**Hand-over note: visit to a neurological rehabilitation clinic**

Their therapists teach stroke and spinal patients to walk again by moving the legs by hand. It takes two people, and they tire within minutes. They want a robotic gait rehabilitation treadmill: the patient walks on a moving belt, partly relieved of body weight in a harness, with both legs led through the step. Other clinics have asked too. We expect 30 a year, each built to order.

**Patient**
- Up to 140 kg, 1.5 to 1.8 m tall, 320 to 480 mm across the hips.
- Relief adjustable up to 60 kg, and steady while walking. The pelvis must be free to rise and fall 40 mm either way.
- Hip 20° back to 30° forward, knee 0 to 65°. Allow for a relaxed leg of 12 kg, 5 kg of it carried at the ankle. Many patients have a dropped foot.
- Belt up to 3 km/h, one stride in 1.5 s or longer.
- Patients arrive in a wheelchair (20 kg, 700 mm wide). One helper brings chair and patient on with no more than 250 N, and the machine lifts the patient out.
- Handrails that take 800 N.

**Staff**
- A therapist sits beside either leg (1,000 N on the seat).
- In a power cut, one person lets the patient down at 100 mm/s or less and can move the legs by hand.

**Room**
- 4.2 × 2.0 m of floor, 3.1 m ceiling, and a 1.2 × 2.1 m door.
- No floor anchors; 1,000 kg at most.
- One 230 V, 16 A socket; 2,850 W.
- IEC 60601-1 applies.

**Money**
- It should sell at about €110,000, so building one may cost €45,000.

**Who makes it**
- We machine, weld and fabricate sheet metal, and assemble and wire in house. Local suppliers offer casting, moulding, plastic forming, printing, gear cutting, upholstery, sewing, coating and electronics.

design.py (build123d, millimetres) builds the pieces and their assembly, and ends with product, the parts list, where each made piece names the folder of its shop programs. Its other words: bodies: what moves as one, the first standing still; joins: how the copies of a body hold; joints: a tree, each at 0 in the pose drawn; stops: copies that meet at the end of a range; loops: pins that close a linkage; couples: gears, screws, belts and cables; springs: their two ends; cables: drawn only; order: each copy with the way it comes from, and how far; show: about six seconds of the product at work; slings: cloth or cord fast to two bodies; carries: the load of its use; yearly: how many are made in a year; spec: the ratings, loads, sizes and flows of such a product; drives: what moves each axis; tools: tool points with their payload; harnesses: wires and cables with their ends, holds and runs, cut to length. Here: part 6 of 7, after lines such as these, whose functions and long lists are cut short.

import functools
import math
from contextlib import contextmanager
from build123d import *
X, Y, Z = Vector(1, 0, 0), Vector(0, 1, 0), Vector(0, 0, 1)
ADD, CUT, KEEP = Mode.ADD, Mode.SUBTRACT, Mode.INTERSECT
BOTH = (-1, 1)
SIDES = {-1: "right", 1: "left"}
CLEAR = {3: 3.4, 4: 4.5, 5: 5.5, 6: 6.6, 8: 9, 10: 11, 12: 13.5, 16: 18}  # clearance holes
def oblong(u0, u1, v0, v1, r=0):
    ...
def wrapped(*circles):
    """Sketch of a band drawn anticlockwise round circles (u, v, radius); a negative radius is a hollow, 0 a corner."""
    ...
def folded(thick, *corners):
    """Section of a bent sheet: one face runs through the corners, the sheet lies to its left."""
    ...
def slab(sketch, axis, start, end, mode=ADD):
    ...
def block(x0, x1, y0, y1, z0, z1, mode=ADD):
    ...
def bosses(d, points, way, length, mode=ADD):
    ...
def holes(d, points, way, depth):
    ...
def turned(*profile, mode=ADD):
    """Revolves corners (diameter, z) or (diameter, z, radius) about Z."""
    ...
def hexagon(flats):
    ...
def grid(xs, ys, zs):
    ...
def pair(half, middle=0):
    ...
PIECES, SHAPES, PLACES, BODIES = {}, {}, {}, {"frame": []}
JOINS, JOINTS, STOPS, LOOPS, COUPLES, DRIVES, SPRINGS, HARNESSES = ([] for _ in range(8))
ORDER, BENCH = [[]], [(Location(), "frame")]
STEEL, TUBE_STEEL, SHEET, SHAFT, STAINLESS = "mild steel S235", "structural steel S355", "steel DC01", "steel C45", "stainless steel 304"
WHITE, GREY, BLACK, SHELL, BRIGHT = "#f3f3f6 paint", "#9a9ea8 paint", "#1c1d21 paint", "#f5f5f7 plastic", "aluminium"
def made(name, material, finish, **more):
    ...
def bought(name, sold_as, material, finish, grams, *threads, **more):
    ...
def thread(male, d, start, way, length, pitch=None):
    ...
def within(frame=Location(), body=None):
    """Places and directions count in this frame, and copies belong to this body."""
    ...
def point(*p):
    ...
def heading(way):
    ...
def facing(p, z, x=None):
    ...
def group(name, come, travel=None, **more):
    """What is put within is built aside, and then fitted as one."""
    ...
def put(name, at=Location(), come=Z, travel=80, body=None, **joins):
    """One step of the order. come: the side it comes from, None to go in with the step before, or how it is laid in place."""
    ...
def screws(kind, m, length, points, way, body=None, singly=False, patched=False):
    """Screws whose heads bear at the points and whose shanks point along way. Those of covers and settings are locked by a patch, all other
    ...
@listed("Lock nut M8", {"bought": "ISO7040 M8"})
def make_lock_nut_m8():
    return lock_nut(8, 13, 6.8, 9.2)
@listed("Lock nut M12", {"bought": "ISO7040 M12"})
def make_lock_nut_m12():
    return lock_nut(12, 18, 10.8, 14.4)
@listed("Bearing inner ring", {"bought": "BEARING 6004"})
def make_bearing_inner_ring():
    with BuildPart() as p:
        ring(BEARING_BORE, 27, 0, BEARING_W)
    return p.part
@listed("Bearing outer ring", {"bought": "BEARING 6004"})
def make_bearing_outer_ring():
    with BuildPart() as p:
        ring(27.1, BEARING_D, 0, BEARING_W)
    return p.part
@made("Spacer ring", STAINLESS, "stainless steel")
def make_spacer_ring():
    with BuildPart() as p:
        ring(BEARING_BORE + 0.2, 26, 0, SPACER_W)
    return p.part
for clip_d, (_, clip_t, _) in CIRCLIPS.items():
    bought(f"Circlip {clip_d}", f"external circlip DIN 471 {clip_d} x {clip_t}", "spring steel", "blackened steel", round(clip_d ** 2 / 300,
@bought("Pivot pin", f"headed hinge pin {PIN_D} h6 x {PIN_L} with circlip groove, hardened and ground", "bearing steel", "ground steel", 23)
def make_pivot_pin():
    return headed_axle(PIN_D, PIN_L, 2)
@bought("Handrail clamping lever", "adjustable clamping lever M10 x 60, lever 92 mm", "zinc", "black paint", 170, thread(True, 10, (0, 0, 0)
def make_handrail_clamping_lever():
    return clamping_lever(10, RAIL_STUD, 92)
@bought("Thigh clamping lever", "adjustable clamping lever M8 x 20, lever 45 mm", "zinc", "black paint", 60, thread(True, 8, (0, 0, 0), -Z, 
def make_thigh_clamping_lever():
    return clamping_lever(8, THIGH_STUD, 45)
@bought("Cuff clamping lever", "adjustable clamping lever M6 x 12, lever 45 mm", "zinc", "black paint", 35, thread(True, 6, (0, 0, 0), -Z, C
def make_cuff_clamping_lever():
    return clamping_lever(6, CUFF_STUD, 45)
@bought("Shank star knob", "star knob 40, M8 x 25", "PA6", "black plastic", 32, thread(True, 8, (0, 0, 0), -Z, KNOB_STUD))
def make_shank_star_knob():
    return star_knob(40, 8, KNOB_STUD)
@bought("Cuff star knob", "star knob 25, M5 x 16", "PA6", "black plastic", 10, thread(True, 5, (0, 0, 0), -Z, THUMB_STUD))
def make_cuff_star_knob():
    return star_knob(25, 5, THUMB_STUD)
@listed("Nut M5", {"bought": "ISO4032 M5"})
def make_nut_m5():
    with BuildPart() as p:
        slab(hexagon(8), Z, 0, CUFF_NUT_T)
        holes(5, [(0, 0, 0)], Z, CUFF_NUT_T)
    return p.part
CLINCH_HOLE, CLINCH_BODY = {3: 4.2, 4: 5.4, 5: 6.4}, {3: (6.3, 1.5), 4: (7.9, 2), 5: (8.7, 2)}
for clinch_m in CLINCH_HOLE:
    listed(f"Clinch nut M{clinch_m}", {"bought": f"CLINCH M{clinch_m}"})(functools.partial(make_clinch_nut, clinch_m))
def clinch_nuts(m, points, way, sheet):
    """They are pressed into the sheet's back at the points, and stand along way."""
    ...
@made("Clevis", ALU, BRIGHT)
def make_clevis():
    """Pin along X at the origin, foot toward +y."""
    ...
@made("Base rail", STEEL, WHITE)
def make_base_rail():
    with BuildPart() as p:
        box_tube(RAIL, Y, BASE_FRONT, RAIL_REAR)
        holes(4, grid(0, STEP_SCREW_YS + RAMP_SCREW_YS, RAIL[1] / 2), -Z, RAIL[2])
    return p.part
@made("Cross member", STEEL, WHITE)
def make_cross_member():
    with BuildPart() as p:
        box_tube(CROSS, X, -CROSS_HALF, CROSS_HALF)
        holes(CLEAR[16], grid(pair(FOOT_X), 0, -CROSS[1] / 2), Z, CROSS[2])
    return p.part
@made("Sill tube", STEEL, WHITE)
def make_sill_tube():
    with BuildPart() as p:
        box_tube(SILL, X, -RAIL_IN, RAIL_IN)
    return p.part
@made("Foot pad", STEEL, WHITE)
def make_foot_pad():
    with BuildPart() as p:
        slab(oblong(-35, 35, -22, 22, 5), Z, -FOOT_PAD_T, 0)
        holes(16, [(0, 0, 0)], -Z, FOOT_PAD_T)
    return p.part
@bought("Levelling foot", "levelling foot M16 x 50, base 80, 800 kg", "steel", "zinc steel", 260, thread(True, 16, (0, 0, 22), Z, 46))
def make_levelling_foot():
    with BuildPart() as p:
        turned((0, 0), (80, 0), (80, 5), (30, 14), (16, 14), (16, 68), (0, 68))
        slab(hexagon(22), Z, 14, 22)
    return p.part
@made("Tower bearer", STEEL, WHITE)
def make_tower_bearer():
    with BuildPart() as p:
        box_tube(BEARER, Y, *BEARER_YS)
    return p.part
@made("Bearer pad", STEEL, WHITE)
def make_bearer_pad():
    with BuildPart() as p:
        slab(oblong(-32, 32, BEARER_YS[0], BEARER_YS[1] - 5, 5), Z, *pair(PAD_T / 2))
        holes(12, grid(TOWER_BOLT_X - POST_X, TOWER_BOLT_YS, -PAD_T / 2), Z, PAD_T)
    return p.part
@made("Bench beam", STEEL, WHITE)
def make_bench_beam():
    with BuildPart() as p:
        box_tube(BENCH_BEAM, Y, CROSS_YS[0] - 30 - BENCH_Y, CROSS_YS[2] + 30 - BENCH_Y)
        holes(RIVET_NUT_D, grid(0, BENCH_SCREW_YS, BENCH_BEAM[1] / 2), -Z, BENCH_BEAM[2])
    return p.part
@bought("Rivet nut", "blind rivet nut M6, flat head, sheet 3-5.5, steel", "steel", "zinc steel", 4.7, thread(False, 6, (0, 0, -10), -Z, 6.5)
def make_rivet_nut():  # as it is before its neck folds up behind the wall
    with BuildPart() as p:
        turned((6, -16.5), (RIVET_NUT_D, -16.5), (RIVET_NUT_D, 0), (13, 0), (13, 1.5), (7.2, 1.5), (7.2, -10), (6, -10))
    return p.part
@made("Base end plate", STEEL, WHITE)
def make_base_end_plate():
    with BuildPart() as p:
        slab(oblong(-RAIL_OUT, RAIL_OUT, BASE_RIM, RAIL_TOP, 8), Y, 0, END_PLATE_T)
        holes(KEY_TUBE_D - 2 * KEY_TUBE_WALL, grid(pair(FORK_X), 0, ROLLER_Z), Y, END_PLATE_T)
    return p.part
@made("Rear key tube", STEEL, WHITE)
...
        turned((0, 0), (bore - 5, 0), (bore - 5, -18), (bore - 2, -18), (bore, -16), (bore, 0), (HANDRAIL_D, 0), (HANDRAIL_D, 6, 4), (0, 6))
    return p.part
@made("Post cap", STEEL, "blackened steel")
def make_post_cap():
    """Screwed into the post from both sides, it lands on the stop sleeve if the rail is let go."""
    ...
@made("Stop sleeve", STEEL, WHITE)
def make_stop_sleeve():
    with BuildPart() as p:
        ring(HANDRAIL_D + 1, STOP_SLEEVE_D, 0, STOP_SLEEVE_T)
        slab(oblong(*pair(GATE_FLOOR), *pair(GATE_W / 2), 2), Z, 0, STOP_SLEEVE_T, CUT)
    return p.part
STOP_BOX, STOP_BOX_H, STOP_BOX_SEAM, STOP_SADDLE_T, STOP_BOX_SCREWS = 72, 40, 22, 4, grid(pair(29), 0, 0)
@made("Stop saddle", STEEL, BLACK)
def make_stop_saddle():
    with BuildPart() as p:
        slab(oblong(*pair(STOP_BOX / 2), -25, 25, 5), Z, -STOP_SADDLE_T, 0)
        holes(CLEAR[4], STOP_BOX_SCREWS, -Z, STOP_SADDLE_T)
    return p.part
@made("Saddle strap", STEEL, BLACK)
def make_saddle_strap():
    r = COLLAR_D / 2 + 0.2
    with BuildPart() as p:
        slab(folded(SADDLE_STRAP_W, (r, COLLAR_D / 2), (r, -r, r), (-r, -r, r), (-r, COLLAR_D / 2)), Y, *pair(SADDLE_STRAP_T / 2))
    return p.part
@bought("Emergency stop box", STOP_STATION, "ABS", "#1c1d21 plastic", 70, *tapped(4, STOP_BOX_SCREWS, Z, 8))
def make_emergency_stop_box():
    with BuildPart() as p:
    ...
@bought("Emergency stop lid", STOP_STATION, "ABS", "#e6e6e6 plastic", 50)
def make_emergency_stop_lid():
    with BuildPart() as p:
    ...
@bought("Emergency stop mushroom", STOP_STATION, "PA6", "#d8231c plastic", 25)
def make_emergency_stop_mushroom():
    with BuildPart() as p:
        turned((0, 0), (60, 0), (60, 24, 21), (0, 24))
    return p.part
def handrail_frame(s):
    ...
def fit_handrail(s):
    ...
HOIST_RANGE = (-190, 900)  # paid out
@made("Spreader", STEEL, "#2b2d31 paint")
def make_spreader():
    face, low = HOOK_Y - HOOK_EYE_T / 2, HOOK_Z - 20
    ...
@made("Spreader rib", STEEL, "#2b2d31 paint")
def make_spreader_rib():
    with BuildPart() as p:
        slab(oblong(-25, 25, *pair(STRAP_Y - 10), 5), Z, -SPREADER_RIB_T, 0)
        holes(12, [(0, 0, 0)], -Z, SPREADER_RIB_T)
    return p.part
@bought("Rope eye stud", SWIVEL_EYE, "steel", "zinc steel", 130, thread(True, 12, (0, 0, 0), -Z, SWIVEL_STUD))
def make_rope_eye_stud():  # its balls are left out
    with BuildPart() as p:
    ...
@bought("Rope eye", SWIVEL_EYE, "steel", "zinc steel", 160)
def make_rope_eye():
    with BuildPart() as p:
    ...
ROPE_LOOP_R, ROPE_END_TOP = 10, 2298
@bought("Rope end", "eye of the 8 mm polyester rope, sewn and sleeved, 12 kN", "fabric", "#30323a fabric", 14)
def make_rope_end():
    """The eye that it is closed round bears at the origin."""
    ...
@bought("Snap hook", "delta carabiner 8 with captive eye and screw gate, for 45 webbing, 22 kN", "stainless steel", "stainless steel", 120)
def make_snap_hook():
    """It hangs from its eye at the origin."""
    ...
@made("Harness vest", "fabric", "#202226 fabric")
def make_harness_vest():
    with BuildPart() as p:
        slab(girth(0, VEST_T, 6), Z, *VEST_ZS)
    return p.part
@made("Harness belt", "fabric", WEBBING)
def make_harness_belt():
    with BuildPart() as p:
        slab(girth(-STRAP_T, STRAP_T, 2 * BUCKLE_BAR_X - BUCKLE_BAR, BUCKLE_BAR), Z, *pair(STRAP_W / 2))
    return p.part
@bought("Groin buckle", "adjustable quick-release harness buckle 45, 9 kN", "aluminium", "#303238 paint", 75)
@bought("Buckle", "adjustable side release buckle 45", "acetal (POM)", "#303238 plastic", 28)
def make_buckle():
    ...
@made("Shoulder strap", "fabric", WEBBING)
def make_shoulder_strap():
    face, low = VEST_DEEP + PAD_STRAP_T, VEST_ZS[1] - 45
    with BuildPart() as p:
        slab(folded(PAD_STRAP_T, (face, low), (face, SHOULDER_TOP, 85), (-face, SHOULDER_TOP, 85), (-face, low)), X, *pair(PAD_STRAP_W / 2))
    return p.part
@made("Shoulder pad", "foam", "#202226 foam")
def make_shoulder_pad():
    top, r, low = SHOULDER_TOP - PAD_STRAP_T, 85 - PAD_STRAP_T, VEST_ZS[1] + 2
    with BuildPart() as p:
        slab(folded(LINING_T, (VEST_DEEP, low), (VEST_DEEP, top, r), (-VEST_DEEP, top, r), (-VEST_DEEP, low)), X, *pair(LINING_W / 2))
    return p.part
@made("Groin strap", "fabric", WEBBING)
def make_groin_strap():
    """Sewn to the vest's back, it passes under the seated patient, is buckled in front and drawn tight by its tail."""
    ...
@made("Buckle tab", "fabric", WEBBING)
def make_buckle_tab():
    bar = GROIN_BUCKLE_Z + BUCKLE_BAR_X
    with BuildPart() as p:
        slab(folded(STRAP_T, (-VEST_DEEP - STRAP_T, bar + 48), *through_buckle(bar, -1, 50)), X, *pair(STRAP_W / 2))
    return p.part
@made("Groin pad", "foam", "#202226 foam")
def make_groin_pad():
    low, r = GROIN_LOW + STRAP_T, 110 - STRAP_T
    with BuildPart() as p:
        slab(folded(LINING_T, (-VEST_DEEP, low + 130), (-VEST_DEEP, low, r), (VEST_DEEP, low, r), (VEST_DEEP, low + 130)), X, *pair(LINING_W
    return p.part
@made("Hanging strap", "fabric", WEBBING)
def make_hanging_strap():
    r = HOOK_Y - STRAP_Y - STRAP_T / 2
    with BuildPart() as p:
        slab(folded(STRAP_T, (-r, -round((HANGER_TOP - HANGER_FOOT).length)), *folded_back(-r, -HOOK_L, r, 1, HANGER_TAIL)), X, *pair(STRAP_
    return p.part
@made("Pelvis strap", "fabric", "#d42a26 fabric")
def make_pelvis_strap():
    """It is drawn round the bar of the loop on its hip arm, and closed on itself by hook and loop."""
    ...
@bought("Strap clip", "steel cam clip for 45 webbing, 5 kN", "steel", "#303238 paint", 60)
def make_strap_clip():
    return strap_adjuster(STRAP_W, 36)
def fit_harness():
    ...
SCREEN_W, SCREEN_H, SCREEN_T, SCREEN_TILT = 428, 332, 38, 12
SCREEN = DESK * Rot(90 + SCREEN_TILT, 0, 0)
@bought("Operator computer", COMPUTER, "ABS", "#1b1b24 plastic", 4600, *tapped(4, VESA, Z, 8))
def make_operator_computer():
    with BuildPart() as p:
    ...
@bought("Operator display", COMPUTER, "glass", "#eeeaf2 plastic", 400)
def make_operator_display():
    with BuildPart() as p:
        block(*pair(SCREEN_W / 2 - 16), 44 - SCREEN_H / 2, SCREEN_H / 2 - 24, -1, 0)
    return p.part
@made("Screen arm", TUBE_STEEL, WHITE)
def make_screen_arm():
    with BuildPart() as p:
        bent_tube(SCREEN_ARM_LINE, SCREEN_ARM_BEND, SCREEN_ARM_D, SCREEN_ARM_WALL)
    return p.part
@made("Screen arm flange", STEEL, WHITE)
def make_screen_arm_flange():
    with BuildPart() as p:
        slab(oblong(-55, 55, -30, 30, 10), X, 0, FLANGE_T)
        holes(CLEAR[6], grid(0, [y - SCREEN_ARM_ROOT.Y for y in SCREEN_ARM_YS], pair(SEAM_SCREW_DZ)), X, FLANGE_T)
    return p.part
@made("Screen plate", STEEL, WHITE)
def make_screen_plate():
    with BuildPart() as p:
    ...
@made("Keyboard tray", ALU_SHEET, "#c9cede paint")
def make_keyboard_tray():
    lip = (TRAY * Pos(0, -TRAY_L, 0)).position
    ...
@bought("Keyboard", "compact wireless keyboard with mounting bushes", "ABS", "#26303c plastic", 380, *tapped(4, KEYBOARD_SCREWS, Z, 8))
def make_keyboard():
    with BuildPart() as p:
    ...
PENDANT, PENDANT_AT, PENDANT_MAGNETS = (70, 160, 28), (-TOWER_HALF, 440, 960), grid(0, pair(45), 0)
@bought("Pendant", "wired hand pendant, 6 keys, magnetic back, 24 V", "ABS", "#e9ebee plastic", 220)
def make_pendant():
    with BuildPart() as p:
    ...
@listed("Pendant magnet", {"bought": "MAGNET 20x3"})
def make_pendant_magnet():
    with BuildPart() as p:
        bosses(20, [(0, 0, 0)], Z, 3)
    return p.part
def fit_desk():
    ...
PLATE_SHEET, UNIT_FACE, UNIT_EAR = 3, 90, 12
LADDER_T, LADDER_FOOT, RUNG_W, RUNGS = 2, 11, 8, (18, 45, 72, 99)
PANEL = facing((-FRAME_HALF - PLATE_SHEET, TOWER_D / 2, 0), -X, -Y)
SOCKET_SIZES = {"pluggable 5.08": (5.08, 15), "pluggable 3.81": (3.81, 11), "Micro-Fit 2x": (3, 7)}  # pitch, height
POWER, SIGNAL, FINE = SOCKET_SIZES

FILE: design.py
LANES = {"mains": (-1, 0), "control": (1, 1), "floor": (-1, 2), "left": (1, 2), "right": (-1, 2), "hoist": (-1, 3), "side": (1, 3)}  # side and rung of the tie ladders
# length, width, height, and sockets: kind, poles, place across, lane
CASES = {
    "Fuse block": (90, 90, 60, {"in": (POWER, 3, -28, "mains"), "out": (POWER, 7, 15, "mains")}),
    "Belt controller": (140, 120, 90, {"mains": (POWER, 3, 0, "mains"), "bus": (SIGNAL, 5, 0, "control"), "power": (POWER, 5, -40, "floor"), "encoder": (FINE, 3, -5, "floor")}),
    "Contactor": (80, 45, 85, {"mains": (POWER, 4, 0, "mains"), "coil": (SIGNAL, 4, 0, "control")}),
    "Motor supply": (140, 120, 105, {"mains": (POWER, 3, 0, "mains"), "out": (POWER, 6, 0, "control")}),
    "Logic supply": (125, 63, 100, {"mains": (POWER, 3, 0, "mains"), "out": (POWER, 2, 0, "control")}),
    "Actuator controller": (110, 90, 85, {"bus": (POWER, 6, 0, "control"), "out": (SIGNAL, 10, 0, "floor")}),
    "Real-time computer": (140, 110, 108, {"bus": (SIGNAL, 6, 0, "control"), "bridge": (FINE, 2, 25, "hoist"), "screen": (FINE, 4, -10, "side")}),
    "Logic distributor": (80, 95, 55, {"in": (POWER, 2, -32, "control"), "out": (SIGNAL, 12, 15, "control")}),
    "Servo drive": (140, 120, 88, {"bus": (POWER, 8, 0, "control"), "motors": (POWER, 10, 20, "left"), "feedback": (FINE, 10, -28, "left")}),
}
# piece, toward the front or the rear, height
CABINET = {"fuses": ("Fuse block", 1, 470), "belt": ("Belt controller", -1, 470), "contactor": ("Contactor", 1, 620), "48 V": ("Motor supply", -1, 620),
           "24 V": ("Logic supply", 1, 770), "actuators": ("Actuator controller", -1, 770), "computer": ("Real-time computer", -1, 925), "distributor": ("Logic distributor", 1, 1060),
           "hoist": ("Servo drive", -1, 1060), "left": ("Servo drive", 1, 1235), "right": ("Servo drive", -1, 1235)}
TIE_ZS, CABLE_RAIL_ZS = (400, 545, 695, 850, 1005, 1160, 1345), (1610, 1880)
SAFETY_BOARD, SAFETY_BOARD_HOLES, SAFETY_BOARD_AT = (100, 80), grid(pair(45), pair(35), 0), (125, 925, 0)


def case_frame(unit):
    _, side, row = CABINET[unit]
    return Pos(0, row, 0) * Rot(0, 0, 90 - 90 * side) * Pos(UNIT_FACE, 0, 0)


def case_screws(name):
    length, w, _, _ = CASES[name]
    return [(-UNIT_EAR / 2, 8 - w / 2, 0), (length + UNIT_EAR / 2, w / 2 - 8, 0)]


def electrical_case(name):
    """Its sockets face -x."""
    length, w, h, sockets = CASES[name]
    with BuildPart() as p:
        slab(oblong(0, length, *pair(w / 2), 2), Z, 0, h)
        slab(oblong(-UNIT_EAR, length + UNIT_EAR, *pair(w / 2 - 2), 3), Z, 0, 2)
        with BuildSketch(Plane((length / 2, 0, h))):
            with GridLocations(0, 9, 1, w // 9 - 2):
                Rectangle(length - 30, 4)
        extrude(amount=-3, mode=CUT)
        holes(CLEAR[4], case_screws(name), Z, 2)
        for kind, poles, across, lane in sockets.values():
            pitch, high = SOCKET_SIZES[kind]
            block(0, 9, *pair(pitch * poles / 2 + 0.8, across), *pair(high / 2 + 0.3, RUNGS[LANES[lane][1]]), CUT)
    return p.part


for case, sold_as, case_material, case_finish, case_grams in (
        ("Fuse block", "mains distribution block 230 V with fuses 13 A and 2 A, and 16 A headers", "PA6", "grey plastic", 260),
        ("Belt controller", "DC motor controller 230 V to 180 V 1.5 kW, CAN, power factor correction, two-channel safe torque off, braking resistor and brake output", "aluminium", BRIGHT, 1500),
        ("Contactor", "contactor 2-pole 230 V 25 A, coil 24 V with suppressor, mirror contact", "PA6", "grey plastic", 380),
        ("Motor supply", "medical power supply 230 V to 48 V 1000 W, three outputs fused at 10 A", "aluminium", BRIGHT, 2400),
        ("Logic supply", "medical power supply 230 V to 24 V 320 W", "aluminium", BRIGHT, 1100),
        ("Actuator controller", "two-channel actuator controller 24 V 5 A, CAN, safe torque off", "ABS", "black plastic", 350),
        ("Real-time computer", "fanless real-time computer 24 V 25 W, CAN, Ethernet, bridge input and watchdog", "aluminium", "black paint", 1400),
        ("Logic distributor", "distribution block 24 V with self-resetting electronic fuses of 1, 5, 6.3 and 3 x 2 A", "PA6", "green plastic", 180),
        ("Servo drive", "two-axis servo drive 48 V, 2 x 8 A, 20 A peak, CAN, safe torque off, braking resistor, brake output and analogue inputs", "aluminium", "#2c4f86 paint", 950)):
    bought(case, sold_as, case_material, case_finish, case_grams)(functools.partial(electrical_case, case))


def unit_screws(z):
    return [(case_frame(unit) * Pos(at)).position + Z * z for unit, (name, _, _) in CABINET.items() for at in case_screws(name)]


def panel_screws(z):
    return grid([y - TOWER_D / 2 for y in POST_YS], PANEL_SCREW_ZS, z)


@made("Electrical panel", "galvanised steel DX51D", "zinc steel")
def make_electrical_panel():
    with BuildPart() as p:
        slab(oblong(-335, 335, TIE_ZS[0] - 15, TIE_ZS[-1] + 15, 8), Z, -PLATE_SHEET, 0)
        holes(CLEAR[5] + 0.5, panel_screws(0), -Z, PLATE_SHEET)
        holes(CLINCH_HOLE[5], grid(LADDER_FOOT, TIE_ZS, 0), -Z, PLATE_SHEET)
        holes(CLINCH_HOLE[4], unit_screws(0), -Z, PLATE_SHEET)
        holes(3, flat(SAFETY_BOARD_HOLES, SAFETY_BOARD_AT), -Z, PLATE_SHEET)
    return p.part


@made("Safety board", "FR4", "green")
def make_safety_board():
    return bare_board(SAFETY_BOARD, SAFETY_BOARD_HOLES)


@made("Cable rail", STEEL, WHITE)
def make_cable_rail():
    with BuildPart() as p:
        block(0, 10, -20, 20, SIDE_TIE_ZS[1] + SIDE_TIE[1] / 2, CABLE_RAIL_ZS[-1] + 20)
        holes(5, grid(0, -LADDER_FOOT, CABLE_RAIL_ZS), X, 10)
    return p.part


@made("Tie ladder", "galvanised steel DX51D", "zinc steel")
def make_tie_ladder():
    """Bundles run along y, on either side of its rungs."""
    with BuildPart() as p:
        slab(folded(LADDER_T, (-LADDER_T / 2, RUNGS[-1] + RUNG_W / 2), (-LADDER_T / 2, 0, 2 * LADDER_T), (LADDER_FOOT + 8, 0)), Y, -10, 10)
        for low, high in zip((5, *RUNGS), RUNGS):
            slab(oblong(-5, 5, low + RUNG_W / 2, high - RUNG_W / 2, 1), X, -LADDER_T, LADDER_T, CUT)
        holes(CLEAR[5], [(LADDER_FOOT, 0, 0)], Z, LADDER_T)
    return p.part


CLIP_BORE, CLIP_REACH = 4.5, 11


@bought("Cable clip", "P-clip for a 4.5 cable, hole M5", "PA6", "black plastic", 1)
def make_cable_clip():
    """Its screw stands on the origin, the cable runs along y."""
    middle = (-CLIP_REACH, -5, CLIP_BORE / 2 + 1)
    with BuildPart() as p:
        block(-CLIP_REACH, 6, -5, 5, 0, 2)
        bosses(CLIP_BORE + 2, [middle], Y, 10)
        holes(CLIP_BORE, [middle], Y, 10)
        holes(CLEAR[5], [(0, 0, 0)], Z, 2)
    return p.part


LOOM_CLIP_AT = Vector(CENTRE_SCREW_X, -32, FRONT_TIE_ZS[1])


@bought("Conduit clip", "conduit clip with lid, for 27 conduit, hole M5", "PA6", "black plastic", 9)
def make_conduit_clip():
    """The conduit runs along z through the origin."""
    foot = -LOOM_CLIP_AT.Y
    with BuildPart() as p:
        slab(wrapped((0, 0, 17), (10, foot - 2, 2), (-10, foot - 2, 2)), Z, -9, 9)
        holes(27.5, [(0, 0, -9)], Z, 18)
        holes(11, [(0, foot - 3, 0)], -Y, 2 * foot)
        holes(CLEAR[5], [(0, foot, 0)], -Y, 3)
    return p.part


TRANSFORMER_SOCKETS = grid(-115, pair(14), 40)


@bought("Isolating transformer", "medical toroidal isolating transformer 230 V to 230 V 3000 VA, potted, with inrush limiter and thermal fuse", "steel", "black paint", 22000)
def make_isolating_transformer():
    with BuildPart() as p:
        turned((0, 0), (196, 0), (196, 135, 25), (50, 135, 15), (50, 110), (0, 110))
        slab(oblong(-98.5, 98.5, -98.5, 98.5, 10), Z, 0, 4)
        block(TRANSFORMER_SOCKETS[0][0], -80, -32, 32, 20, 60)
        holes(CLEAR[8], TRANSFORMER_FEET, Z, 4)
    return p.part


# ---------------------------------------------------------------- controls and sockets in the side panels (the panel's face lies on z = 0)
INLET_DEEP, CONTROL_THREAD, CONTACTS_DEEP, COUPLER_THREAD, COUPLER_ENDS = 26, 22, 42, 16, (-22, 14)


@bought("Mains inlet", "appliance inlet IEC 60320 C20, 16 A 250 V, screwed, 6.3 mm tabs", "PA6", "black plastic", 22)
def make_mains_inlet():
    with BuildPart() as p:
        slab(oblong(-28, 28, -17, 17, 6), Z, 0, 3)
        slab(oblong(*pair(INLET_HOLE[0] / 2 - 0.3), *pair(INLET_HOLE[1] / 2 - 0.3), 2), Z, -INLET_DEEP, 0)
        slab(oblong(-14.5, 14.5, -10.5, 10.5, 3), Z, -17, 3, CUT)
        holes(CLEAR[3], grid(pair(INLET_SCREW_X), 0, 0), Z, 3)
        for x, y in ((-6.5, -4), (6.5, -4), (0, 4)):
            block(*pair(2.5, x), *pair(1, y), -17, -2)
    return p.part


def control_stem():
    return thread(True, CONTROL_THREAD, (0, 0, -PANEL_T), -Z, 10, 1)


@bought("Main switch knob", "rotary operator 22 mm with black grip", "PA6", "black plastic", 30, control_stem())
def make_main_switch_knob():
    with BuildPart() as p:
        turned((0, -12), (CONTROL_THREAD, -12), (CONTROL_THREAD, 0), (48, 0), (46, 14, 3), (0, 14))
        slab(oblong(-6, 6, -20, 20, 4), Z, 14, 30)
    return p.part


@bought("Stop button head", "latching mushroom operator 22 mm, red head 36, twist release", "PA6", "#c9201a plastic", 35, control_stem())
def make_stop_button_head():
    with BuildPart() as p:
        turned((0, -12), (CONTROL_THREAD, -12), (CONTROL_THREAD, 0), (30, 0), (30, 12), (22, 14), (22, 22), (36, 24), (36, 38, 5), (0, 38))
    return p.part


def make_contact_block():
    with BuildPart() as p:
        slab(oblong(-16, 16, -20, 20, 3), Z, -CONTACTS_DEEP, -PANEL_T)
        holes(CONTROL_THREAD, [(0, 0, 0)], -Z, 14)
    return p.part


for contacts, sold_as in (("Main switch block", "switch block 2-pole 250 V with 16 A thermal trip"), ("Stop contact block", "contact block 2 NC, positive opening, 24 V, with plug")):
    bought(contacts, sold_as, "PA6", "grey plastic", 45, thread(False, CONTROL_THREAD, (0, 0, -PANEL_T), -Z, 12, 1))(make_contact_block)


COUPLERS = {"Stop coupler": 4, "Screen coupler": 8}  # poles: neither plug enters the other's socket


def make_panel_coupler():
    with BuildPart() as p:
        bosses(COUPLER_THREAD, [(0, 0, 0)], -Z, 12)
        bosses(12, [(0, 0, COUPLER_ENDS[0])], Z, COUPLER_ENDS[1] - COUPLER_ENDS[0])
        slab(hexagon(20), Z, 0, 4)
    return p.part


for coupler_name, coupler_poles in COUPLERS.items():
    bought(coupler_name, f"M12 panel feed-through, A-coded, {coupler_poles} poles, thread M16 x 1.5", "brass", "nickel", 30, thread(True, COUPLER_THREAD, (0, 0, 0), -Z, 12, 1.5))(make_panel_coupler)


@bought("Coupler nut", "thin brass counter nut M16 x 1.5", "brass", "nickel", 4, thread(False, COUPLER_THREAD, (0, 0, -PANEL_T), -Z, 4, 1.5))
def make_coupler_nut():
    with BuildPart() as p:
        slab(hexagon(20), Z, -PANEL_T - 4, -PANEL_T)
        holes(COUPLER_THREAD, [(0, 0, 0)], -Z, 8)
    return p.part


@bought("Lowering handle", "spring-return pull handle with Bowden cable, panel thread M16 x 1.5", "PA6", "#c9201a plastic", 90, thread(True, COUPLER_THREAD, (0, 0, 0), -Z, 12, 1.5))
def make_lowering_handle():  # it opens the winch's brake while it is pulled, and the governor lets the patient down, in sight of who pulls
    with BuildPart() as p:
        turned((0, -RELEASE_DEEP), (8, -RELEASE_DEEP), (8, -12), (COUPLER_THREAD, -12), (COUPLER_THREAD, 0), (22, 0), (22, 4), (9, 4), (9, 28), (0, 28))
        slab(oblong(-30, 30, -6, 6, 5), Z, 24, 36)
    return p.part


def fit_release():
    with within(facing(RELEASE_AT, X, Y)):
        put("Lowering handle", travel=50)
        put("Coupler nut", come=-Z, travel=50)


def on_side_panel(at):
    return facing((-TOWER_HALF, *at), -X, -Y)


def fit_control(at, outer, inner):
    with within(on_side_panel(at)):
        put(outer, travel=30)
        put(inner, come=-Z, travel=30)


def fit_inlet():
    fit_control(SWITCH_AT, "Main switch knob", "Main switch block")
    with within(on_side_panel(INLET_AT)):
        clinch_nuts(3, grid(pair(INLET_SCREW_X), 0, -PANEL_T), -Z, "Inlet plinth-1")
        put("Inlet plate", on_side_panel(INLET_AT).inverse(), glue="Inlet plinth-1")
        put("Mains inlet", (0, 0, INLET_PLATE_T))
        screws("Button", 3, 8, grid(pair(INLET_SCREW_X), 0, INLET_PLATE_T + 3), -Z)


def fit_door():
    panel, inside = "Control side panel-1", PANEL_T - TOWER_HALF
    with group("door frame", X, 30):
        frame = put("Door frame", weld=panel)
        clinch_nuts(5, [(inside + PANEL_T, *at) for at in DOOR_SCREWS], X, frame)
    put("Panel hinge leaf", HINGE_AT, X, 30, weld=panel)
    leaf = put("Door hinge leaf", HINGE_AT, None)
    put("Service door", come=-X, travel=30, weld=leaf)
    UNITS["door earth"] = {sheet: earth_stud((inside, *at), X, f"{sheet}-1") for sheet, at in DOOR_EARTH.items()}
    screws("Button", 5, 8, [(-TOWER_HALF, *at) for at in DOOR_SCREWS], X)


def fit_side_controls():
    fit_door()
    fit_control(STOP_AT, "Stop button head", "Stop contact block")
    for at, name in zip(COUPLERS_AT, COUPLERS):
        fit_control(at, name, "Coupler nut")


POSTS, LADDERS = {}, {}


def tie_ladder(key, screw_at, up, foot, come=(Z * 3, Y * 22, -X * 40)):
    with within(facing(Vector(screw_at) - foot * LADDER_FOOT, up, foot)):
        LADDERS[key] = put("Tie ladder", come=list(come)), BENCH[-1][0]
        screws("Button", 5, 8, [(LADDER_FOOT, 0, LADDER_T)], -Z)


def fit_electrics():
    put("Isolating transformer", TRANSFORMER_AT, [Z * 20, X * 20, -Y * 300])
    screws("Cap", 8, 16, [Vector(TRANSFORMER_AT) + Vector(at) + Z * 4 for at in TRANSFORMER_FEET], -Z, singly=True)
    with within(PANEL):
        with group("electrical panel", Z, 200):
            plate = put("Electrical panel")
            clinch_nuts(4, unit_screws(-PLATE_SHEET), -Z, plate)
            clinch_nuts(5, grid(LADDER_FOOT, TIE_ZS, -PLATE_SHEET), -Z, plate)
            for unit, (name, _, _) in CABINET.items():
                with within(case_frame(unit)):
                    UNITS[f"{unit} case"] = put(name)
                    screws("Button", 4, 8, [Vector(at) + Z * 2 for at in case_screws(name)], -Z)
            fit_board("Safety board", Pos(SAFETY_BOARD_AT), SAFETY_BOARD_HOLES)
            for z in TIE_ZS:
                tie_ladder(f"post {z}", (LADDER_FOOT, z, 0), Z, X)
        screws("Button", 5, 10, panel_screws(0), -Z)
        for z in CABLE_RAIL_ZS:
            tie_ladder(f"post {z}", (LADDER_FOOT, z, -PLATE_SHEET), Z, X)
    tie_ladder("floor", FLOOR_POSTS["floor"], Z, X)
    tie_ladder("outer", FLOOR_POSTS["outer"], Z, Y)
    tie_ladder("inner", FLOOR_POSTS["inner"], Z, Y, (Z * 150, -X * 400))
    for key, z in GUIDE_POST_TIES.items():
        tie_ladder(key, (-GUIDE_X, GUIDE_POST_Y, z), -Y, X if key == "riser" else -Z)
    tie_ladder("shelf", Vector(SHELF_TIE) + Vector(0, RELIEF_Y, SHELF_ZS[1]), -Z, -Y)
    tie_ladder("roof", ROOF_TIE, Z, Y)
    put("Cable clip", grid(-JIB_X, JIB_TIE_YS, ROOF_TOP + JIB[1]))
    screws("Button", 5, 8, grid(-JIB_X, JIB_TIE_YS, ROOF_TOP + JIB[1] + 2), -Z)


# ---------------------------------------------------------------- harnesses
CUT_LENGTHS = {  # free length of each run, in the order in which the runs are listed
    "Centre panel earth": [190],
    "Inlet plinth earth": [205],
    "Plinth earth": [205],
    "Mains": [185, 155, 110, 130, 120, 130, 120, 130, 160, 205, 140, 215, 170, 160, 130],
    "Control": [155, 160, 160, 160, 130, 125, 130, 125, 135, 280, 155, 185, 105, 120, 130, 125, 130],
    "Floor": [150, 155, 150, 125, 125, 255, 130, 135, 125, 385, 450],
    "Hoist": [160, 195, 275, 280, 150, 165, 125, 530, 250, 270, 485, 685, 455, 280, 315, 460, 260, 260, 205],
    "Right leg": [275, 280, 165, 125, 645, 190, 368, 720, 290, 290, 240],
    "Right knee": [148, 790, 160, 155, 310],
    "Right hip cell": [200, 255, 240],
    "Right hip angle": [320, 260],
    "Right knee cell": [210],
    "Right knee angle": [155],
    "Left leg": [275, 280, 135, 180, 335, 560, 190, 368, 720, 295, 295, 240],
    "Left knee": [148, 790, 160, 155, 310],
    "Left hip cell": [200, 255, 250],
    "Left hip angle": [320, 245],
    "Left knee cell": [210],
    "Left knee angle": [155],
    "Side panel": [160, 155, 165, 145, 350, 330, 330],  # the panel stands 200 off while its leads are unplugged
    "Control side panel earth": [390],
    "Service door earth": [150],
    "Side panel earth": [390],
    "Back panel earth": [195],
    "Handrail stop": [270, 1150],
    "Screen": [525],
    "Pendant": [1105],
}
MOTOR_CABLE = ("4x0.75 screened robot cable", [("U", "black", 4.5), ("V", "brown", 4.5), ("W", "grey", 4.5), ("PE", "green-yellow", 0)])
ENCODER_CABLE = ("6x0.14 screened robot cable, twisted pairs", [("+5V", "red", 0.1), ("GND", "blue", 0.1), ("CLK+", "green", 0), ("CLK-", "yellow", 0), ("DATA+", "grey", 0), ("DATA-", "pink", 0)])
SENSOR_CABLE = ("4x0.14 screened robot cable", [("+24V", "brown", 0.1), ("GND", "blue", 0.1), ("FORCE", "white", 0), ("ANGLE", "black", 0)])
BRIDGE_CORES = [("+5V", "red", 0.02), ("SIG_P", "green", 0), ("SIG_N", "white", 0), ("GND", "black", 0.02)]
ANGLE_CORES = [("+5V", "red", 0.02), ("ANGLE_IN", "white", 0), ("GND", "black", 0.02)]
SCREEN_CABLE = ("8x0.25 screened cable, twisted pairs", [("+24V", "brown", 1.3), ("+24V", "red", 1.3), ("GND", "blue", 1.3), ("GND", "black", 1.3), ("TX+", "yellow", 0), ("TX-", "orange", 0), ("RX+", "white", 0), ("RX-", "green", 0)])
CAN_CABLE = ("2x0.25 screened cable, twisted pair", [("CAN_H", "white", 0), ("CAN_L", "brown", 0)])


def stop_cable(start, end):
    return "4x0.25 cable", [(f"{start}", "brown", 0.05), (f"{end}_1", "white", 0.05), (f"{start}".replace("_1", "_2"), "blue", 0.05), (f"{end}_2", "black", 0.05)]


def last_copy():
    return ORDER[0][-1]["put"][-1]


def harness(name, after=None):
    HARNESSES.append({"name": name, "after": after or last_copy(), "ends": {}, "holds": {}, "runs": [], "wires": [], "cables": []})
    return HARNESSES[-1]["ends"]


def plug(key, on, by, at, out, row, **more):
    HARNESSES[-1]["ends"][key] = {"on": on, "by": by, "at": point(at), "out": heading(out), "row": heading(row), **more}


def hold(key, at, along, **by):
    HARNESSES[-1]["holds"][key] = {**by, "at": point(at), "along": heading(Vector(along).normalized())}


def run(*via, **more):
    """From an end or hold to the next, by way of points."""
    name, runs = HARNESSES[-1]["name"], HARNESSES[-1]["runs"]
    runs.append({"via": [via[0], CUT_LENGTHS[name][len(runs)], *[point(p) for p in via[1:-1]], via[-1]], **more})


def wires(size, amps, start, end, *cores):
    """cores: net, colour, pin at the start, pin at the end."""
    HARNESSES[-1]["wires"] += [[net, f"{start}.{a}", f"{end}.{b}", f"{size} {colour}", amps * (net != "PE")] for net, colour, a, b in cores]


def cable(sort, start, end, first=(1, 1), **more):
    kind, cores = sort
    HARNESSES[-1]["cables"].append({"kind": kind, "from": start, "to": end, **more,
                                    "cores": [[net, str(first[0] + k), str(first[1] + k), colour, amps] for k, (net, colour, amps) in enumerate(cores)]})


def tie(key, side, rung, bundle):
    ladder, frame = LADDERS[key]
    with within(frame):
        hold(key, (side * (LADDER_T + bundle) / 2, 0, RUNGS[rung]), Y, tie=ladder)


def trunk(lane, low, bundles, cover="ties"):
    """Up the tie ladders of the panel; bundles: its diameter at each."""
    keys = [f"post {z}" for z in TIE_ZS + CABLE_RAIL_ZS if z >= low][:len(bundles)]
    for key, bundle in zip(keys, bundles):
        tie(key, *LANES[lane], bundle)
    for a, b in zip(keys, keys[1:]):
        run(a, b, cover=cover)


def branches(z, *sockets, lead=None, **more):
    """From a tie ladder to sockets of the units beside it; lead: the way they leave the tie."""
    way = [HARNESSES[-1]["holds"][f"post {z}"]["at"] + lead * 25] if lead else []
    for key in sockets:
        unit, socket = key.rsplit(" ", 1)
        if unit == "safety":
            HARNESSES[-1]["ends"][key] = {"board": "Safety board-1", "ref": socket}
        else:
            kind, poles, across, lane = CASES[CABINET[unit][0]][3][socket]
            with within(PANEL * case_frame(unit)):
                plug(key, UNITS[f"{unit} case"], f"{kind} {poles}".replace("x ", "x"), (0, across, RUNGS[LANES[lane][1]]), -X, Y, keyed="coding pins")
        run(f"post {z}", *way, key, **more)


def line(stage, start, end):
    return (f"L{stage}", "brown", start, end), (f"N{stage}", "blue", start + 1, end + 1)


def poles(plus, colour, start, end):
    return (plus, colour, start, end), ("GND", "black", start + 1, end + 1)


def fit_earthed(sheet, out, face, fit_controls=lambda: None, place=Location(), travel=100, lift=0):
    """Fits a sheet of the tower with its controls and its earth lead. Its outer face lies so far along out."""
    root = Vector(EARTH_STUDS[sheet])
    at = root + out * (face - PANEL_T - root.dot(out)) + Z * 85
    harness(f"{sheet} earth")
    with group(sheet.lower(), [out * 50, Z * lift, out * travel] if lift else out, travel):
        stud = earth_stud(at, -out, put(sheet, place))
        fit_controls()
    plug("frame", UNITS["earth"][sheet], "ring M5", root + Z, out, Z)
    plug("sheet", stud, "ring M5", at - out, -Z, -out)
    run("frame", "sheet")
    wires("1.5 mm2", 0, "frame", "sheet", ("PE", "green-yellow", 1, 1))


def wire_mains():
    harness("Mains")
    trunk("mains", 400, (10, 11, 8), "sleeve")
    branches(400, "fuses in", "belt mains", cover="sleeve")
    HARNESSES[-1]["ends"]["fuses in"]["amps"] = 16  # high-current contacts
    branches(545, "fuses out", "contactor mains", "48 V mains", cover="sleeve")
    branches(695, "24 V mains", cover="sleeve")
    tie("floor", 1, 2, 10)
    with within(on_side_panel(INLET_AT)):
        plug("inlet", "Mains inlet-1", "spade 6.3", (0, 0, INLET_PLATE_T - INLET_DEEP), -Z, X, pitch=10)
    with within(on_side_panel(SWITCH_AT)):
        plug("switch", "Main switch block-1", "ferrule", (0, 0, -CONTACTS_DEEP), -Z, Y, pitch=8)
    for key, at in zip(("primary", "secondary"), TRANSFORMER_SOCKETS):
        plug(key, "Isolating transformer-1", "ferrule", Vector(TRANSFORMER_AT) + Vector(at), -X, Y, pitch=8)
    for key, out in (("earth", -Y), ("panel earth", Y)):
        plug(key, UNITS["earth"][key], "ring M5", Vector(EARTH_STUDS[key]) + Z, out, Z)
    ways = {"inlet": [(-292, 350, 276)], "switch": [(-296, 262, 278)]}
    for key in ("post 400", "inlet", "switch", "primary", "secondary", "earth", "panel earth"):
        run("floor", *ways.get(key, []), key, cover="sleeve")
    for start, end, amps, cores in (("inlet", "switch", 12.2, line("", 1, 1)), ("switch", "primary", 12.2, line(1, 3, 1)), ("secondary", "fuses in", 11.5, line(2, 1, 1)),
                                    ("fuses out", "contactor mains", 10.1, line(2, 1, 1)), ("fuses out", "24 V mains", 1.4, line(2, 3, 1)),
                                    ("contactor mains", "48 V mains", 4.9, line(3, 3, 1)), ("contactor mains", "belt mains", 5.2, line(3, 3, 1))):
        wires("2.5 mm2" if amps > 10 else "1.5 mm2", amps, start, end, *cores)
    for start, pin, end in (("earth", 1, "inlet"), ("panel earth", 1, "fuses in"), ("fuses out", 5, "24 V mains"), ("fuses out", 6, "48 V mains"), ("fuses out", 7, "belt mains")):
        wires("1.5 mm2" if start == "fuses out" else "2.5 mm2", 0, start, end, ("PE", "green-yellow", pin, 3))


def wire_control():
    harness("Control")
    trunk("control", 545, (6, 12, 14, 18, 14))
    branches(545, "belt bus")
    branches(695, "contactor coil", "48 V out")
    branches(850, "24 V out", "actuators bus", cover="ties")
    branches(1005, "computer bus", "safety J1", "safety J2", lead=-Z, cover="ties")
    branches(1005, "distributor in", "distributor out", "hoist bus", lead=Z, cover="ties")
    branches(1160, "left bus", "right bus", cover="ties")
    wires("2.5 mm2", 10.7, "24 V out", "distributor in", *poles("+24V", "red", 1, 1))
    for k, (end, pin, size, amps) in enumerate((("safety J1", 1, 0.25, 0.5), ("computer bus", 1, 0.75, 3.6), ("actuators bus", 1, 0.75, 5), ("hoist bus", 3, 0.5, 0.8), ("left bus", 3, 0.5, 0.4), ("right bus", 3, 0.5, 0.4))):
        wires(f"{size} mm2", amps, "distributor out", end, *poles("+24V", "red", 2 * k + 1, pin))
    drives = ["hoist bus", "left bus", "right bus"]
    for k, end in enumerate(drives):
        wires("1.5 mm2", 7, "48 V out", end, *poles("+48V", "orange", 2 * k + 1, 1))
    enables = [("safety J2", 2), *[(drive, 6) for drive in drives[::-1]], ("actuators bus", 4), ("belt bus", 2)]
    for (start, a), (end, b) in zip(enables, enables[1:]):
        wires("0.25 mm2", 0.05, start, end, *[(f"STO_{n}", "yellow", a + n, b + n) for n in (1, 2)])
    wires("0.25 mm2", 0.2, "safety J2", "contactor coil", ("STO_1", "violet", 1, 1), ("COIL", "blue", 2, 2))
    wires("0.75 mm2", 0.05, "actuators bus", "belt bus", ("GND", "black", 2, 5))
    wires("0.25 mm2", 0.01, "safety J2", "contactor coil", ("MIRROR_OUT", "grey", 5, 3), ("MIRROR_BACK", "pink", 6, 4))
    wires("0.25 mm2", 0.01, "safety J1", "computer bus", ("WATCHDOG", "white", 3, 5), ("DROPPED", "green", 4, 6))
    chain = [("belt bus", 1), ("actuators bus", 3), ("computer bus", 3), *[(drive, 5) for drive in drives]]
    for (start, a), (end, b) in zip(chain, chain[1:]):
        cable(CAN_CABLE, start, end, (a, b))


def wire_floor():
    harness("Floor")
    trunk("floor", 400, (16, 14, 14))
    branches(400, "belt power", "belt encoder")
    branches(695, "actuators out")
    tie("outer", -1, 1, 16)
    tie("inner", -1, 1, 13)
    run("post 400", "outer", cover="ties")
    run("outer", "inner", cover="ties")
    for key, by, y in (("motor", "M12 power 5", -15), ("tacho", "M12 8", 15)):
        plug(key, "Belt motor-1", by, Vector(BELT_MOTOR_AT) + Vector(-BELT_MOTOR_L, y, 0), -X, Y)
        run("inner", key)
    cable(("5x1.0 screened cable", [("A+", "brown", 7), ("A-", "blue", 7), ("BRAKE", "grey", 0.6), ("GND", "black", 0.6), ("PE", "green-yellow", 0)]), "belt power", "motor")
    cable(ENCODER_CABLE, "belt encoder", "tacho")
    for k, (name, way) in enumerate((("pelvis lift", [(-125, 320, 330), (-95, 335, 470)]), ("preload", [(-105, 335, 330), (-92, 400, 480)]))):
        plug(name, UNITS[name]["by"][0], "Mini-Fit 2x3", Vector(UNITS[name]["foot"]) + Vector(ACTUATOR_SOCKET), Z, X, keyed="lead length")
        run("outer", *way, name)
        cable(("5x0.75 cable", [("M+", "brown", 5), ("M-", "blue", 5), ("+5V", "red", 0), ("WIPER", "white", 0), ("GND", "black", 0)]), "actuators out", name, (5 * k + 1, 1))


def wire_hoist():
    ends, relief = harness("Hoist"), UNITS["relief"]
    trunk("hoist", 1005, (5, 17, 17, 17, 17))
    branches(1005, "computer bridge")
    branches(1160, "hoist motors", "hoist feedback")
    tie("shelf", -1, 1, 12)
    run("post 1880", (-320, 450, 2080), "shelf", cover="ties")
    for key in ("power", "encoder"):
        ends[key] = relief[key]
        run("shelf", key)
    with within(relief["frame"]):
        plug("cell", relief["cell"], "lead", (0, CELL_D / 2, relief["cell at"]), Y, X)
    run("shelf", (-50, 600, 2080), (-105, 570, 1900), "cell")
    tie("riser", -1, 1, 13)
    run("post 1880", (-330, 385, 2060), (-190, 335, 2260), "riser", cover="ties")
    tie("roof", -1, 3, 13)
    run("riser", (-150, 300, ROOF_TOP + 55), (-60, 265, ROOF_TOP + 110), "roof", cover="ties")
    for key, by, x in zip(("winch power", "winch encoder"), ("M17 7", "M12 8"), WINCH_SOCKET_XS):
        plug(key, "Winch gear motor-1", by, (WINCH_X + 20 + x, WINCH_Y - 30, WINCH_Z), -Y, X)
        run("roof", key)
    for k, y in enumerate(JIB_TIE_YS):
        hold(f"jib {k}", (-JIB_X - CLIP_REACH, y, ROOF_TOP + JIB[1] + CLIP_BORE / 2 + 1), Y, by=f"Cable clip-{k + 1}")
    plug("load pin", "Load pin-1", "M8 4", (-JIB_GRIP / 2 - 15, SHEAVE_YS[0], JIB_Z + 13), Z, X)
    run("riser", (-150, 270, ROOF_TOP + 55), (-70, 100, JIB_Z + 50), "jib 0")
    for start, end in (("jib 0", "jib 1"), ("jib 1", "jib 2"), ("jib 2", "load pin")):
        run(start, end)
    cable(MOTOR_CABLE, "hoist motors", "power")
    cable(("6x0.75 screened cable", MOTOR_CABLE[1] + [("BRAKE", "red", 0.5), ("GND", "blue", 0.5)]), "hoist motors", "winch power", (5, 1))
    for k, end in enumerate(("encoder", "winch encoder")):
        cable(ENCODER_CABLE, "hoist feedback", end, (10 * k + 1, 1))
    cable((SENSOR_CABLE[0], SENSOR_CABLE[1][:3]), "hoist feedback", "load pin", (17, 1))
    cable((SENSOR_CABLE[0], BRIDGE_CORES), "computer bridge", "cell")


def wire_sensors(name, frame, cell_side, cell_way, encoder_lead, encoder_way):
    """The leads of a joint's load cell and encoder; a way is made of points and of ties (post, place, direction)."""
    unit = UNITS[name]
    for sensor, ref, cores, way in (("cell", "J2", BRIDGE_CORES, cell_way), ("angle", "J3", ANGLE_CORES, encoder_way)):
        harness(f"{name.capitalize()} {sensor}")["board"] = {"board": unit["board"], "ref": ref}
        place, at, out = (unit["frame"], cell_side * CELL_D / 2 + Z * unit["cell at"], cell_side) if sensor == "cell" else (frame, *encoder_lead)
        with within(place):
            plug(sensor, unit[sensor], "lead", at, out, Z if sensor == "cell" else X)
        with within(frame):
            via = [sensor]
            for step in way:
                if isinstance(step[0], str):
                    hold(*step, tie=POSTS[step[0]])
                    run(*via, step[0])
                    via = [step[0]]
                else:
                    via.append(step)
            run(*via, "board")
        cable((f"{len(cores)}x0.08 screened robot cable", cores), sensor, "board", d=2.6)


# A joint's cables: its plug there, the servo drive's socket, the first pins of hip and knee on that, and the first pin in the knee's plug pair
LEG_CABLES = ((MOTOR_CABLE, "power", "motors", (1, 5), 1), (ENCODER_CABLE, "encoder", "feedback", (1, 11), 5), (SENSOR_CABLE, "board", "feedback", (7, 17), 11))
KNEE_PLUG, KNEE_PLUG_X, KNEE_PLUG_OFF, KNEE_PLUG_OUT = "Micro-Fit 2x7", 49, 7.7, Z.rotate(Axis.X, -32)  # the pair is tied to a post of the outer cheek
# A joint's load cell travels at every stride: its lead leaves it sideways, and bows round the screw in a wide loop
KNEE_CELL_WAYS = {-1: [(-42, -82, 52), (-12, -102, 62), (30, -98, 92)], 1: [(-42, -82, 74), (-12, -104, 80), (30, -98, 100)]}


def wire_drive(name, start, *ways):
    """From a grommet to a joint's motor, its encoder and its sensor board; their plugs pass the grommet one by one."""
    unit = UNITS[name]
    for end, socket, way in zip(("power", "encoder", "board"), (unit["power"], unit["encoder"], {"board": unit["board"], "ref": "J1"}), ways):
        HARNESSES[-1]["ends"][end] = socket | {"keyed": "lead length"}
        run(start, *way, end)

def wire_leg(s):
    side, (arm, thigh, knee, _) = SIDES[s], leg_frames(s)
    harness(f"{side.title()} leg")
    trunk(side, 1345, (17, 17, 17), "braid")
    branches(1345, f"{side} motors", f"{side} feedback")
    hold("chin", LOOM_AT + X * s * LOOM_X - CHIN_OUT * 1.5, CHIN_OUT, by=UNITS["chin grommets"][s > 0])
    if s > 0:
        tie("crossing", -1, 2, 17)
        run("post 1880", "crossing", cover="braid")
    run("crossing" if s > 0 else "post 1880", (s * LOOM_X - 50, 130, 2130), "chin", cover="braid")
    lower, upper, front, rest = (Vector(0, *at) for at in HIP_TIES)
    coupling = POSTS[f"{side} hip {s} 3"], KNEE_PLUG, rest + X * s * KNEE_PLUG_X + KNEE_PLUG_OUT.cross(X) * KNEE_PLUG_OFF
    with within(arm):
        hold("hip", Vector(HIP_GROMMET) - Z, Z, by=UNITS[f"{side} hip"]["grommet"])
        plug("knee", *coupling, KNEE_PLUG_OUT, X)
        run("hip", "knee", cover="ties")
    hold("clip", (s * CENTRE_SCREW_X, LOOM_CLIP_AT.Y, LOOM_CLIP_AT.Z), Z, by=f"Conduit clip-{(s + 3) // 2}")
    run("chin", "clip", cover="conduit 20")
    run("clip", (s * 130, -40, 1540), (s * 70, -90, 1460), (s * 110, -170, 1490), (s * 220, -210, 1550), (s * 320, -240, 1560), "hip", cover="conduit 20")
    with within(arm):
        wire_drive(f"{side} hip", "hip", [(25, 425, 180)], [(-25, 425, 180)], [(-10, 385, 235), (-22, 350, 245)])
    for sort, end, socket, pins, coupled in LEG_CABLES:
        cable(sort, f"{side} {socket}", end, (pins[0], 1))
        cable(sort, f"{side} {socket}", "knee", (pins[1], coupled))
    harness(f"{side.title()} knee")  # it flexes at every stride, and unplugs behind the outer hip cover
    with within(arm):
        plug("hip", *coupling, -KNEE_PLUG_OUT, X, mates=f"{side.title()} leg.knee")
        hold("arm", lower + Vector(s * 48, 9.5, -3), (0, -0.35, -1), tie=POSTS[f"{side} hip {s} 0"])
        run("hip", "arm", cover="ties")
    with within(knee):
        hold("thigh", THIGH_GROMMET[0] + THIGH_GROMMET[1], THIGH_GROMMET[1], by=UNITS[f"{side} knee"]["grommet"])
    loop = [arm * Pos(s * 90, 180, -120), arm * Pos(s * 200, 60, -165), thigh * Pos(s * 235, -60, -125), thigh * Pos(s * 140, -140, -70), thigh * Pos(s * 40, -150, -100)]
    run("arm", *[p.position for p in loop], "thigh", cover="grey conduit 15")
    with within(knee):
        wire_drive(f"{side} knee", "thigh", [], [], [(38, -100, 230), (42, -85, 130)])
    for sort, end, _, _, coupled in LEG_CABLES:
        cable(sort, "hip", end, (coupled, 1))
    post = lambda t, k, at: (f"{side} hip {t} {k}", at + Vector(t * 50, -4.5, 2.5), (0, 0.5, 1))
    wire_sensors(f"{side} hip", arm, X * -s, [(s * 57, 92, -48), (s * 53, 98, -5), (s * 11, 99, 7), (f"{side} hip {-s} 2", front + Vector(-s * 41, 0, 5.4), X * -s), (-s * 54, 145, 25), (-s * 52, 240, 55), post(-s, 1, upper), (-s * 10 + 15, 350, 245)],
                 ((s * (ARM_OUT + ENCODER_T / 2), ENCODER_D / 2, 0), Y), [(s * 81, 85, 14), (s * 69, 165, 22), (s * 52, 235, 55), post(s, 1, upper), (s * 10 + 15, 350, 245)])
    wire_sensors(f"{side} knee", knee, -X, KNEE_CELL_WAYS[s], ((SLEEVE_IN - ENCODER_T / 2, -ENCODER_D / 2, 0), -Y), [(36, -68, 25)])


def wire_side_panel():
    harness("Side panel")
    trunk("side", 1005, (12, 12))
    branches(1005, "safety J3", "safety J4", "computer screen")
    with within(on_side_panel(STOP_AT)):
        plug("stop", "Stop contact block-1", "pluggable 3.81 4", (0, -20, 12 - CONTACTS_DEEP), -Y, X, keyed="coding pins")
    run("post 1005", "stop")
    for key, at, (name, count) in zip(("handrail", "screen"), COUPLERS_AT, COUPLERS.items()):
        with within(on_side_panel(at)):
            plug(key, f"{name}-1", f"M12 {count}", (0, 0, COUPLER_ENDS[0]), -Z, X, exit=heading(-Y))
        run("post 1160", key)
    cable(stop_cable("STOP", "TOWER"), "safety J3", "stop")
    cable(stop_cable("TOWER_1", "RAIL"), "safety J4", "handrail")
    cable(SCREEN_CABLE, "computer screen", "screen")


def wire_door(after):
    harness("Service door earth", after)
    for key, (sheet, at) in zip(("panel", "door"), DOOR_EARTH.items()):
        plug(key, UNITS["door earth"][sheet], "ring M5", (PANEL_T + 1 - TOWER_HALF, *at), -Y, X)
    run("panel", (20 - TOWER_HALF, 480, 1305), "door")
    wires("1.5 mm2", 0, "panel", "door", ("PE", "green-yellow", 1, 1))


def wire_outside():
    def coupler(k):
        name, count = list(COUPLERS.items())[k]
        with within(on_side_panel(COUPLERS_AT[k])):
            plug("tower", f"{name}-1", f"M12 {count}", (0, 0, COUPLER_ENDS[1]), Z, X)

    harness("Handrail stop")
    coupler(0)
    with within(handrail_frame(-1)):
        plug("stop", "Emergency stop box-1", "lead", (0, STOP_BOX / 2 - POST_REACH, COLLAR_D / 2 + 20), Y, X)
        hold("rail", (-HANDRAIL_D / 2 - 4, -140, 0), Y, tie="Handrail post-1")
    run("stop", "rail", cover="white spiral")
    run("rail", (-640, -500, 1130), (-640, -100, 1080), (-590, 200, 1260), "tower", cover="white spiral")
    cable(stop_cable("TOWER_1", "RAIL"), "tower", "stop")
    harness("Screen")
    coupler(1)
    with within(SCREEN):
        plug("screen", "Operator computer-1", "M12 8", (120, -90, -SCREEN_T), -Z, X)
    run("tower", (-580, 300, DOOR_ZS[1] + 20), "screen")
    cable(SCREEN_CABLE, "tower", "screen")
    harness("Pendant")
    with within(SCREEN):
        plug("screen", "Operator computer-1", "M8 4", (175, -SCREEN_H / 2, -SCREEN_T / 3), -Y, X)
    with within(facing(PENDANT_AT, -X, -Y)):
        plug("pendant", "Pendant-1", "lead", (0, -PENDANT[1] / 2, PENDANT[2] / 2), -Y, X)
    run("screen", (-640, -20, 900), (-540, 250, 680), "pendant", cover="spiral")
    cable(("4x0.25 screened cable", [("+24V", "brown", 0.1), ("GND", "blue", 0.1), ("RS485_A", "white", 0), ("RS485_B", "black", 0)]), "screen", "pendant")

# ---------------------------------------------------------------- the whole, in its order of assembly
fit_base()
fit_tower_frame()
fit_belt_motor()
fit_carrier()
fit_weight_relief()
fit_electrics()
fit_tower_front()
fit_side_sheets("Inlet plinth", "Plinth", fit_inlet, PLINTH_SEAM - SEAM_SCREW_DZ, lift=38)
wire_mains()
wire_control()
wire_floor()
wire_hoist()
fit_pelvis()
for hand in BOTH:
    fit_hip(hand)
    fit_hip_top(hand)
    fit_knee(hand)
    wire_leg(hand)
for hand in BOTH:
    fit_leg_covers(hand)
    fit_handrail(hand)
wire_side_panel()
fit_tower_covers()
fit_base_covers()
fit_desk()
wire_outside()
fit_harness()

ROPE_PER_DEGREE = math.radians((DRUM_D + ROPE_D) / 2)
COUPLES.append({"follows": "hoist", "drive": "winch", "ratio": ROPE_PER_DEGREE, "drum": "Winch drum-1"})
next(j for j in JOINTS if j["name"] == "winch")["range"] = [round(end / ROPE_PER_DEGREE) for end in HOIST_RANGE]
DRIVES.append({"joint": "winch", "by": UNITS["winch"]["by"], "rated": 90, "peak": 140, "speed": 70, "brake": True})


def rope():
    """From the drum under the moving pulley, over both pulleys of the jib and down to the spreader."""
    low = YOKE_Z + SLIDER_T + BLOCK_H
    way = [("frame", RELIEF_Y + SHEAVE_R, WINCH_Z, -Z), ("relief", RELIEF_Y + SHEAVE_R, low, -Z), ("relief", RELIEF_Y, low - SHEAVE_R, -Y), ("relief", RELIEF_Y - SHEAVE_R, low, Z),
           ("frame", RELIEF_Y - SHEAVE_R, JIB_Z, Z), ("frame", SHEAVE_YS[1], JIB_Z + SHEAVE_R, -Y), ("frame", SHEAVE_YS[0], JIB_Z + SHEAVE_R, -Y), ("frame", ROPE_Y, JIB_Z, -Z), ("frame", ROPE_Y, CHIN_FLAT, -Z)]
    fall = [way[-1], ("hoist", ROPE_Y, ROPE_END_TOP, -Z)]
    return [{"d": ROPE_D, "finish": "#30323a fabric", "through": [[body, [0, y, z], on] for body, y, z, on in part]} for part in (fall, way)]


def lowering_cable():
    x, y, _ = BRAKE_LEVER_AT
    return {"d": 5, "finish": "black plastic", "through": [["frame", BRAKE_LEVER_AT, -Z], ["frame", (x, y, SHOULDER_SEAM - 80), -Z],
                                                         ["frame", (x + 30, RELEASE_AT[1], RELEASE_AT[2] + 120), -Z], ["frame", Vector(RELEASE_AT) - X * RELEASE_DEEP, X]]}


def joints_from_the_frame(body="frame"):
    return [each for j in JOINTS if j["on"] == body for each in (j, *joints_from_the_frame(j["moves"]))]


GAIT = [(13, 10), (0, 6), (-13, 14), (-6, 48), (17, 58), (24, 12)]  # flexion of hip and knee at each sixth of a stride


def walking(strides):
    steps = []
    for k in range(1, len(GAIT) * strides + 1):
        move = {"belt": 300 * k, "pelvis float": (0, 2, 1)[k % 3], "relief": (0, -7, -3)[k % 3]}
        for s, side in SIDES.items():
            hip, knee = GAIT[(GAIT.index(POSE[s]) + k) % len(GAIT)]
            move |= {f"{side} hip": hip - POSE[s][0], f"{side} knee": knee - POSE[s][1]}
        steps.append({"move": move, "seconds": 0.4, "steady": True})
    return steps

def copies(name):
    return [place * SHAPES[name]() for place in PLACES[name]]


if __name__ == "__main__":
    assembly = Compound(children=[
        *copies("Cross member"),  # Cross member
        *copies("Base rail"),  # Base rail
        *copies("Tower bearer"),  # Tower bearer
        *copies("Bearer pad"),  # Bearer pad
        *copies("Bench beam"),  # Bench beam
        *copies("Base end plate"),  # Base end plate
        *copies("Rear key tube"),  # Rear key tube
        *copies("Foot pad"),  # Foot pad
        *copies("Deck tab"),  # Deck tab
        *copies("Axle fork"),  # Axle fork
        *copies("Sill tube"),  # Sill tube
        *copies("Front step rib"),  # Front step rib
        *copies("Front tread"),  # Front tread
        *copies("Rear step rib"),  # Rear step rib
        *copies("Rear tread"),  # Rear tread
        *copies("Rivet nut"),  # Rivet nut
        *copies("Levelling foot"),  # Levelling foot
        *copies("Roller tube"),  # Roller tube
        *copies("Roller hub"),  # Roller hub
        *copies("Drive hub"),  # Drive hub
        *copies("Roller pulley"),  # Roller pulley
        *copies("Set screw M8x16, thread lock"),  # Set screw M8x16, thread lock
        *copies("Bearing outer ring"),  # Bearing outer ring
        *copies("Bearing inner ring"),  # Bearing inner ring
        *copies("Roller axle"),  # Roller axle
        *copies("Spacer ring"),  # Spacer ring
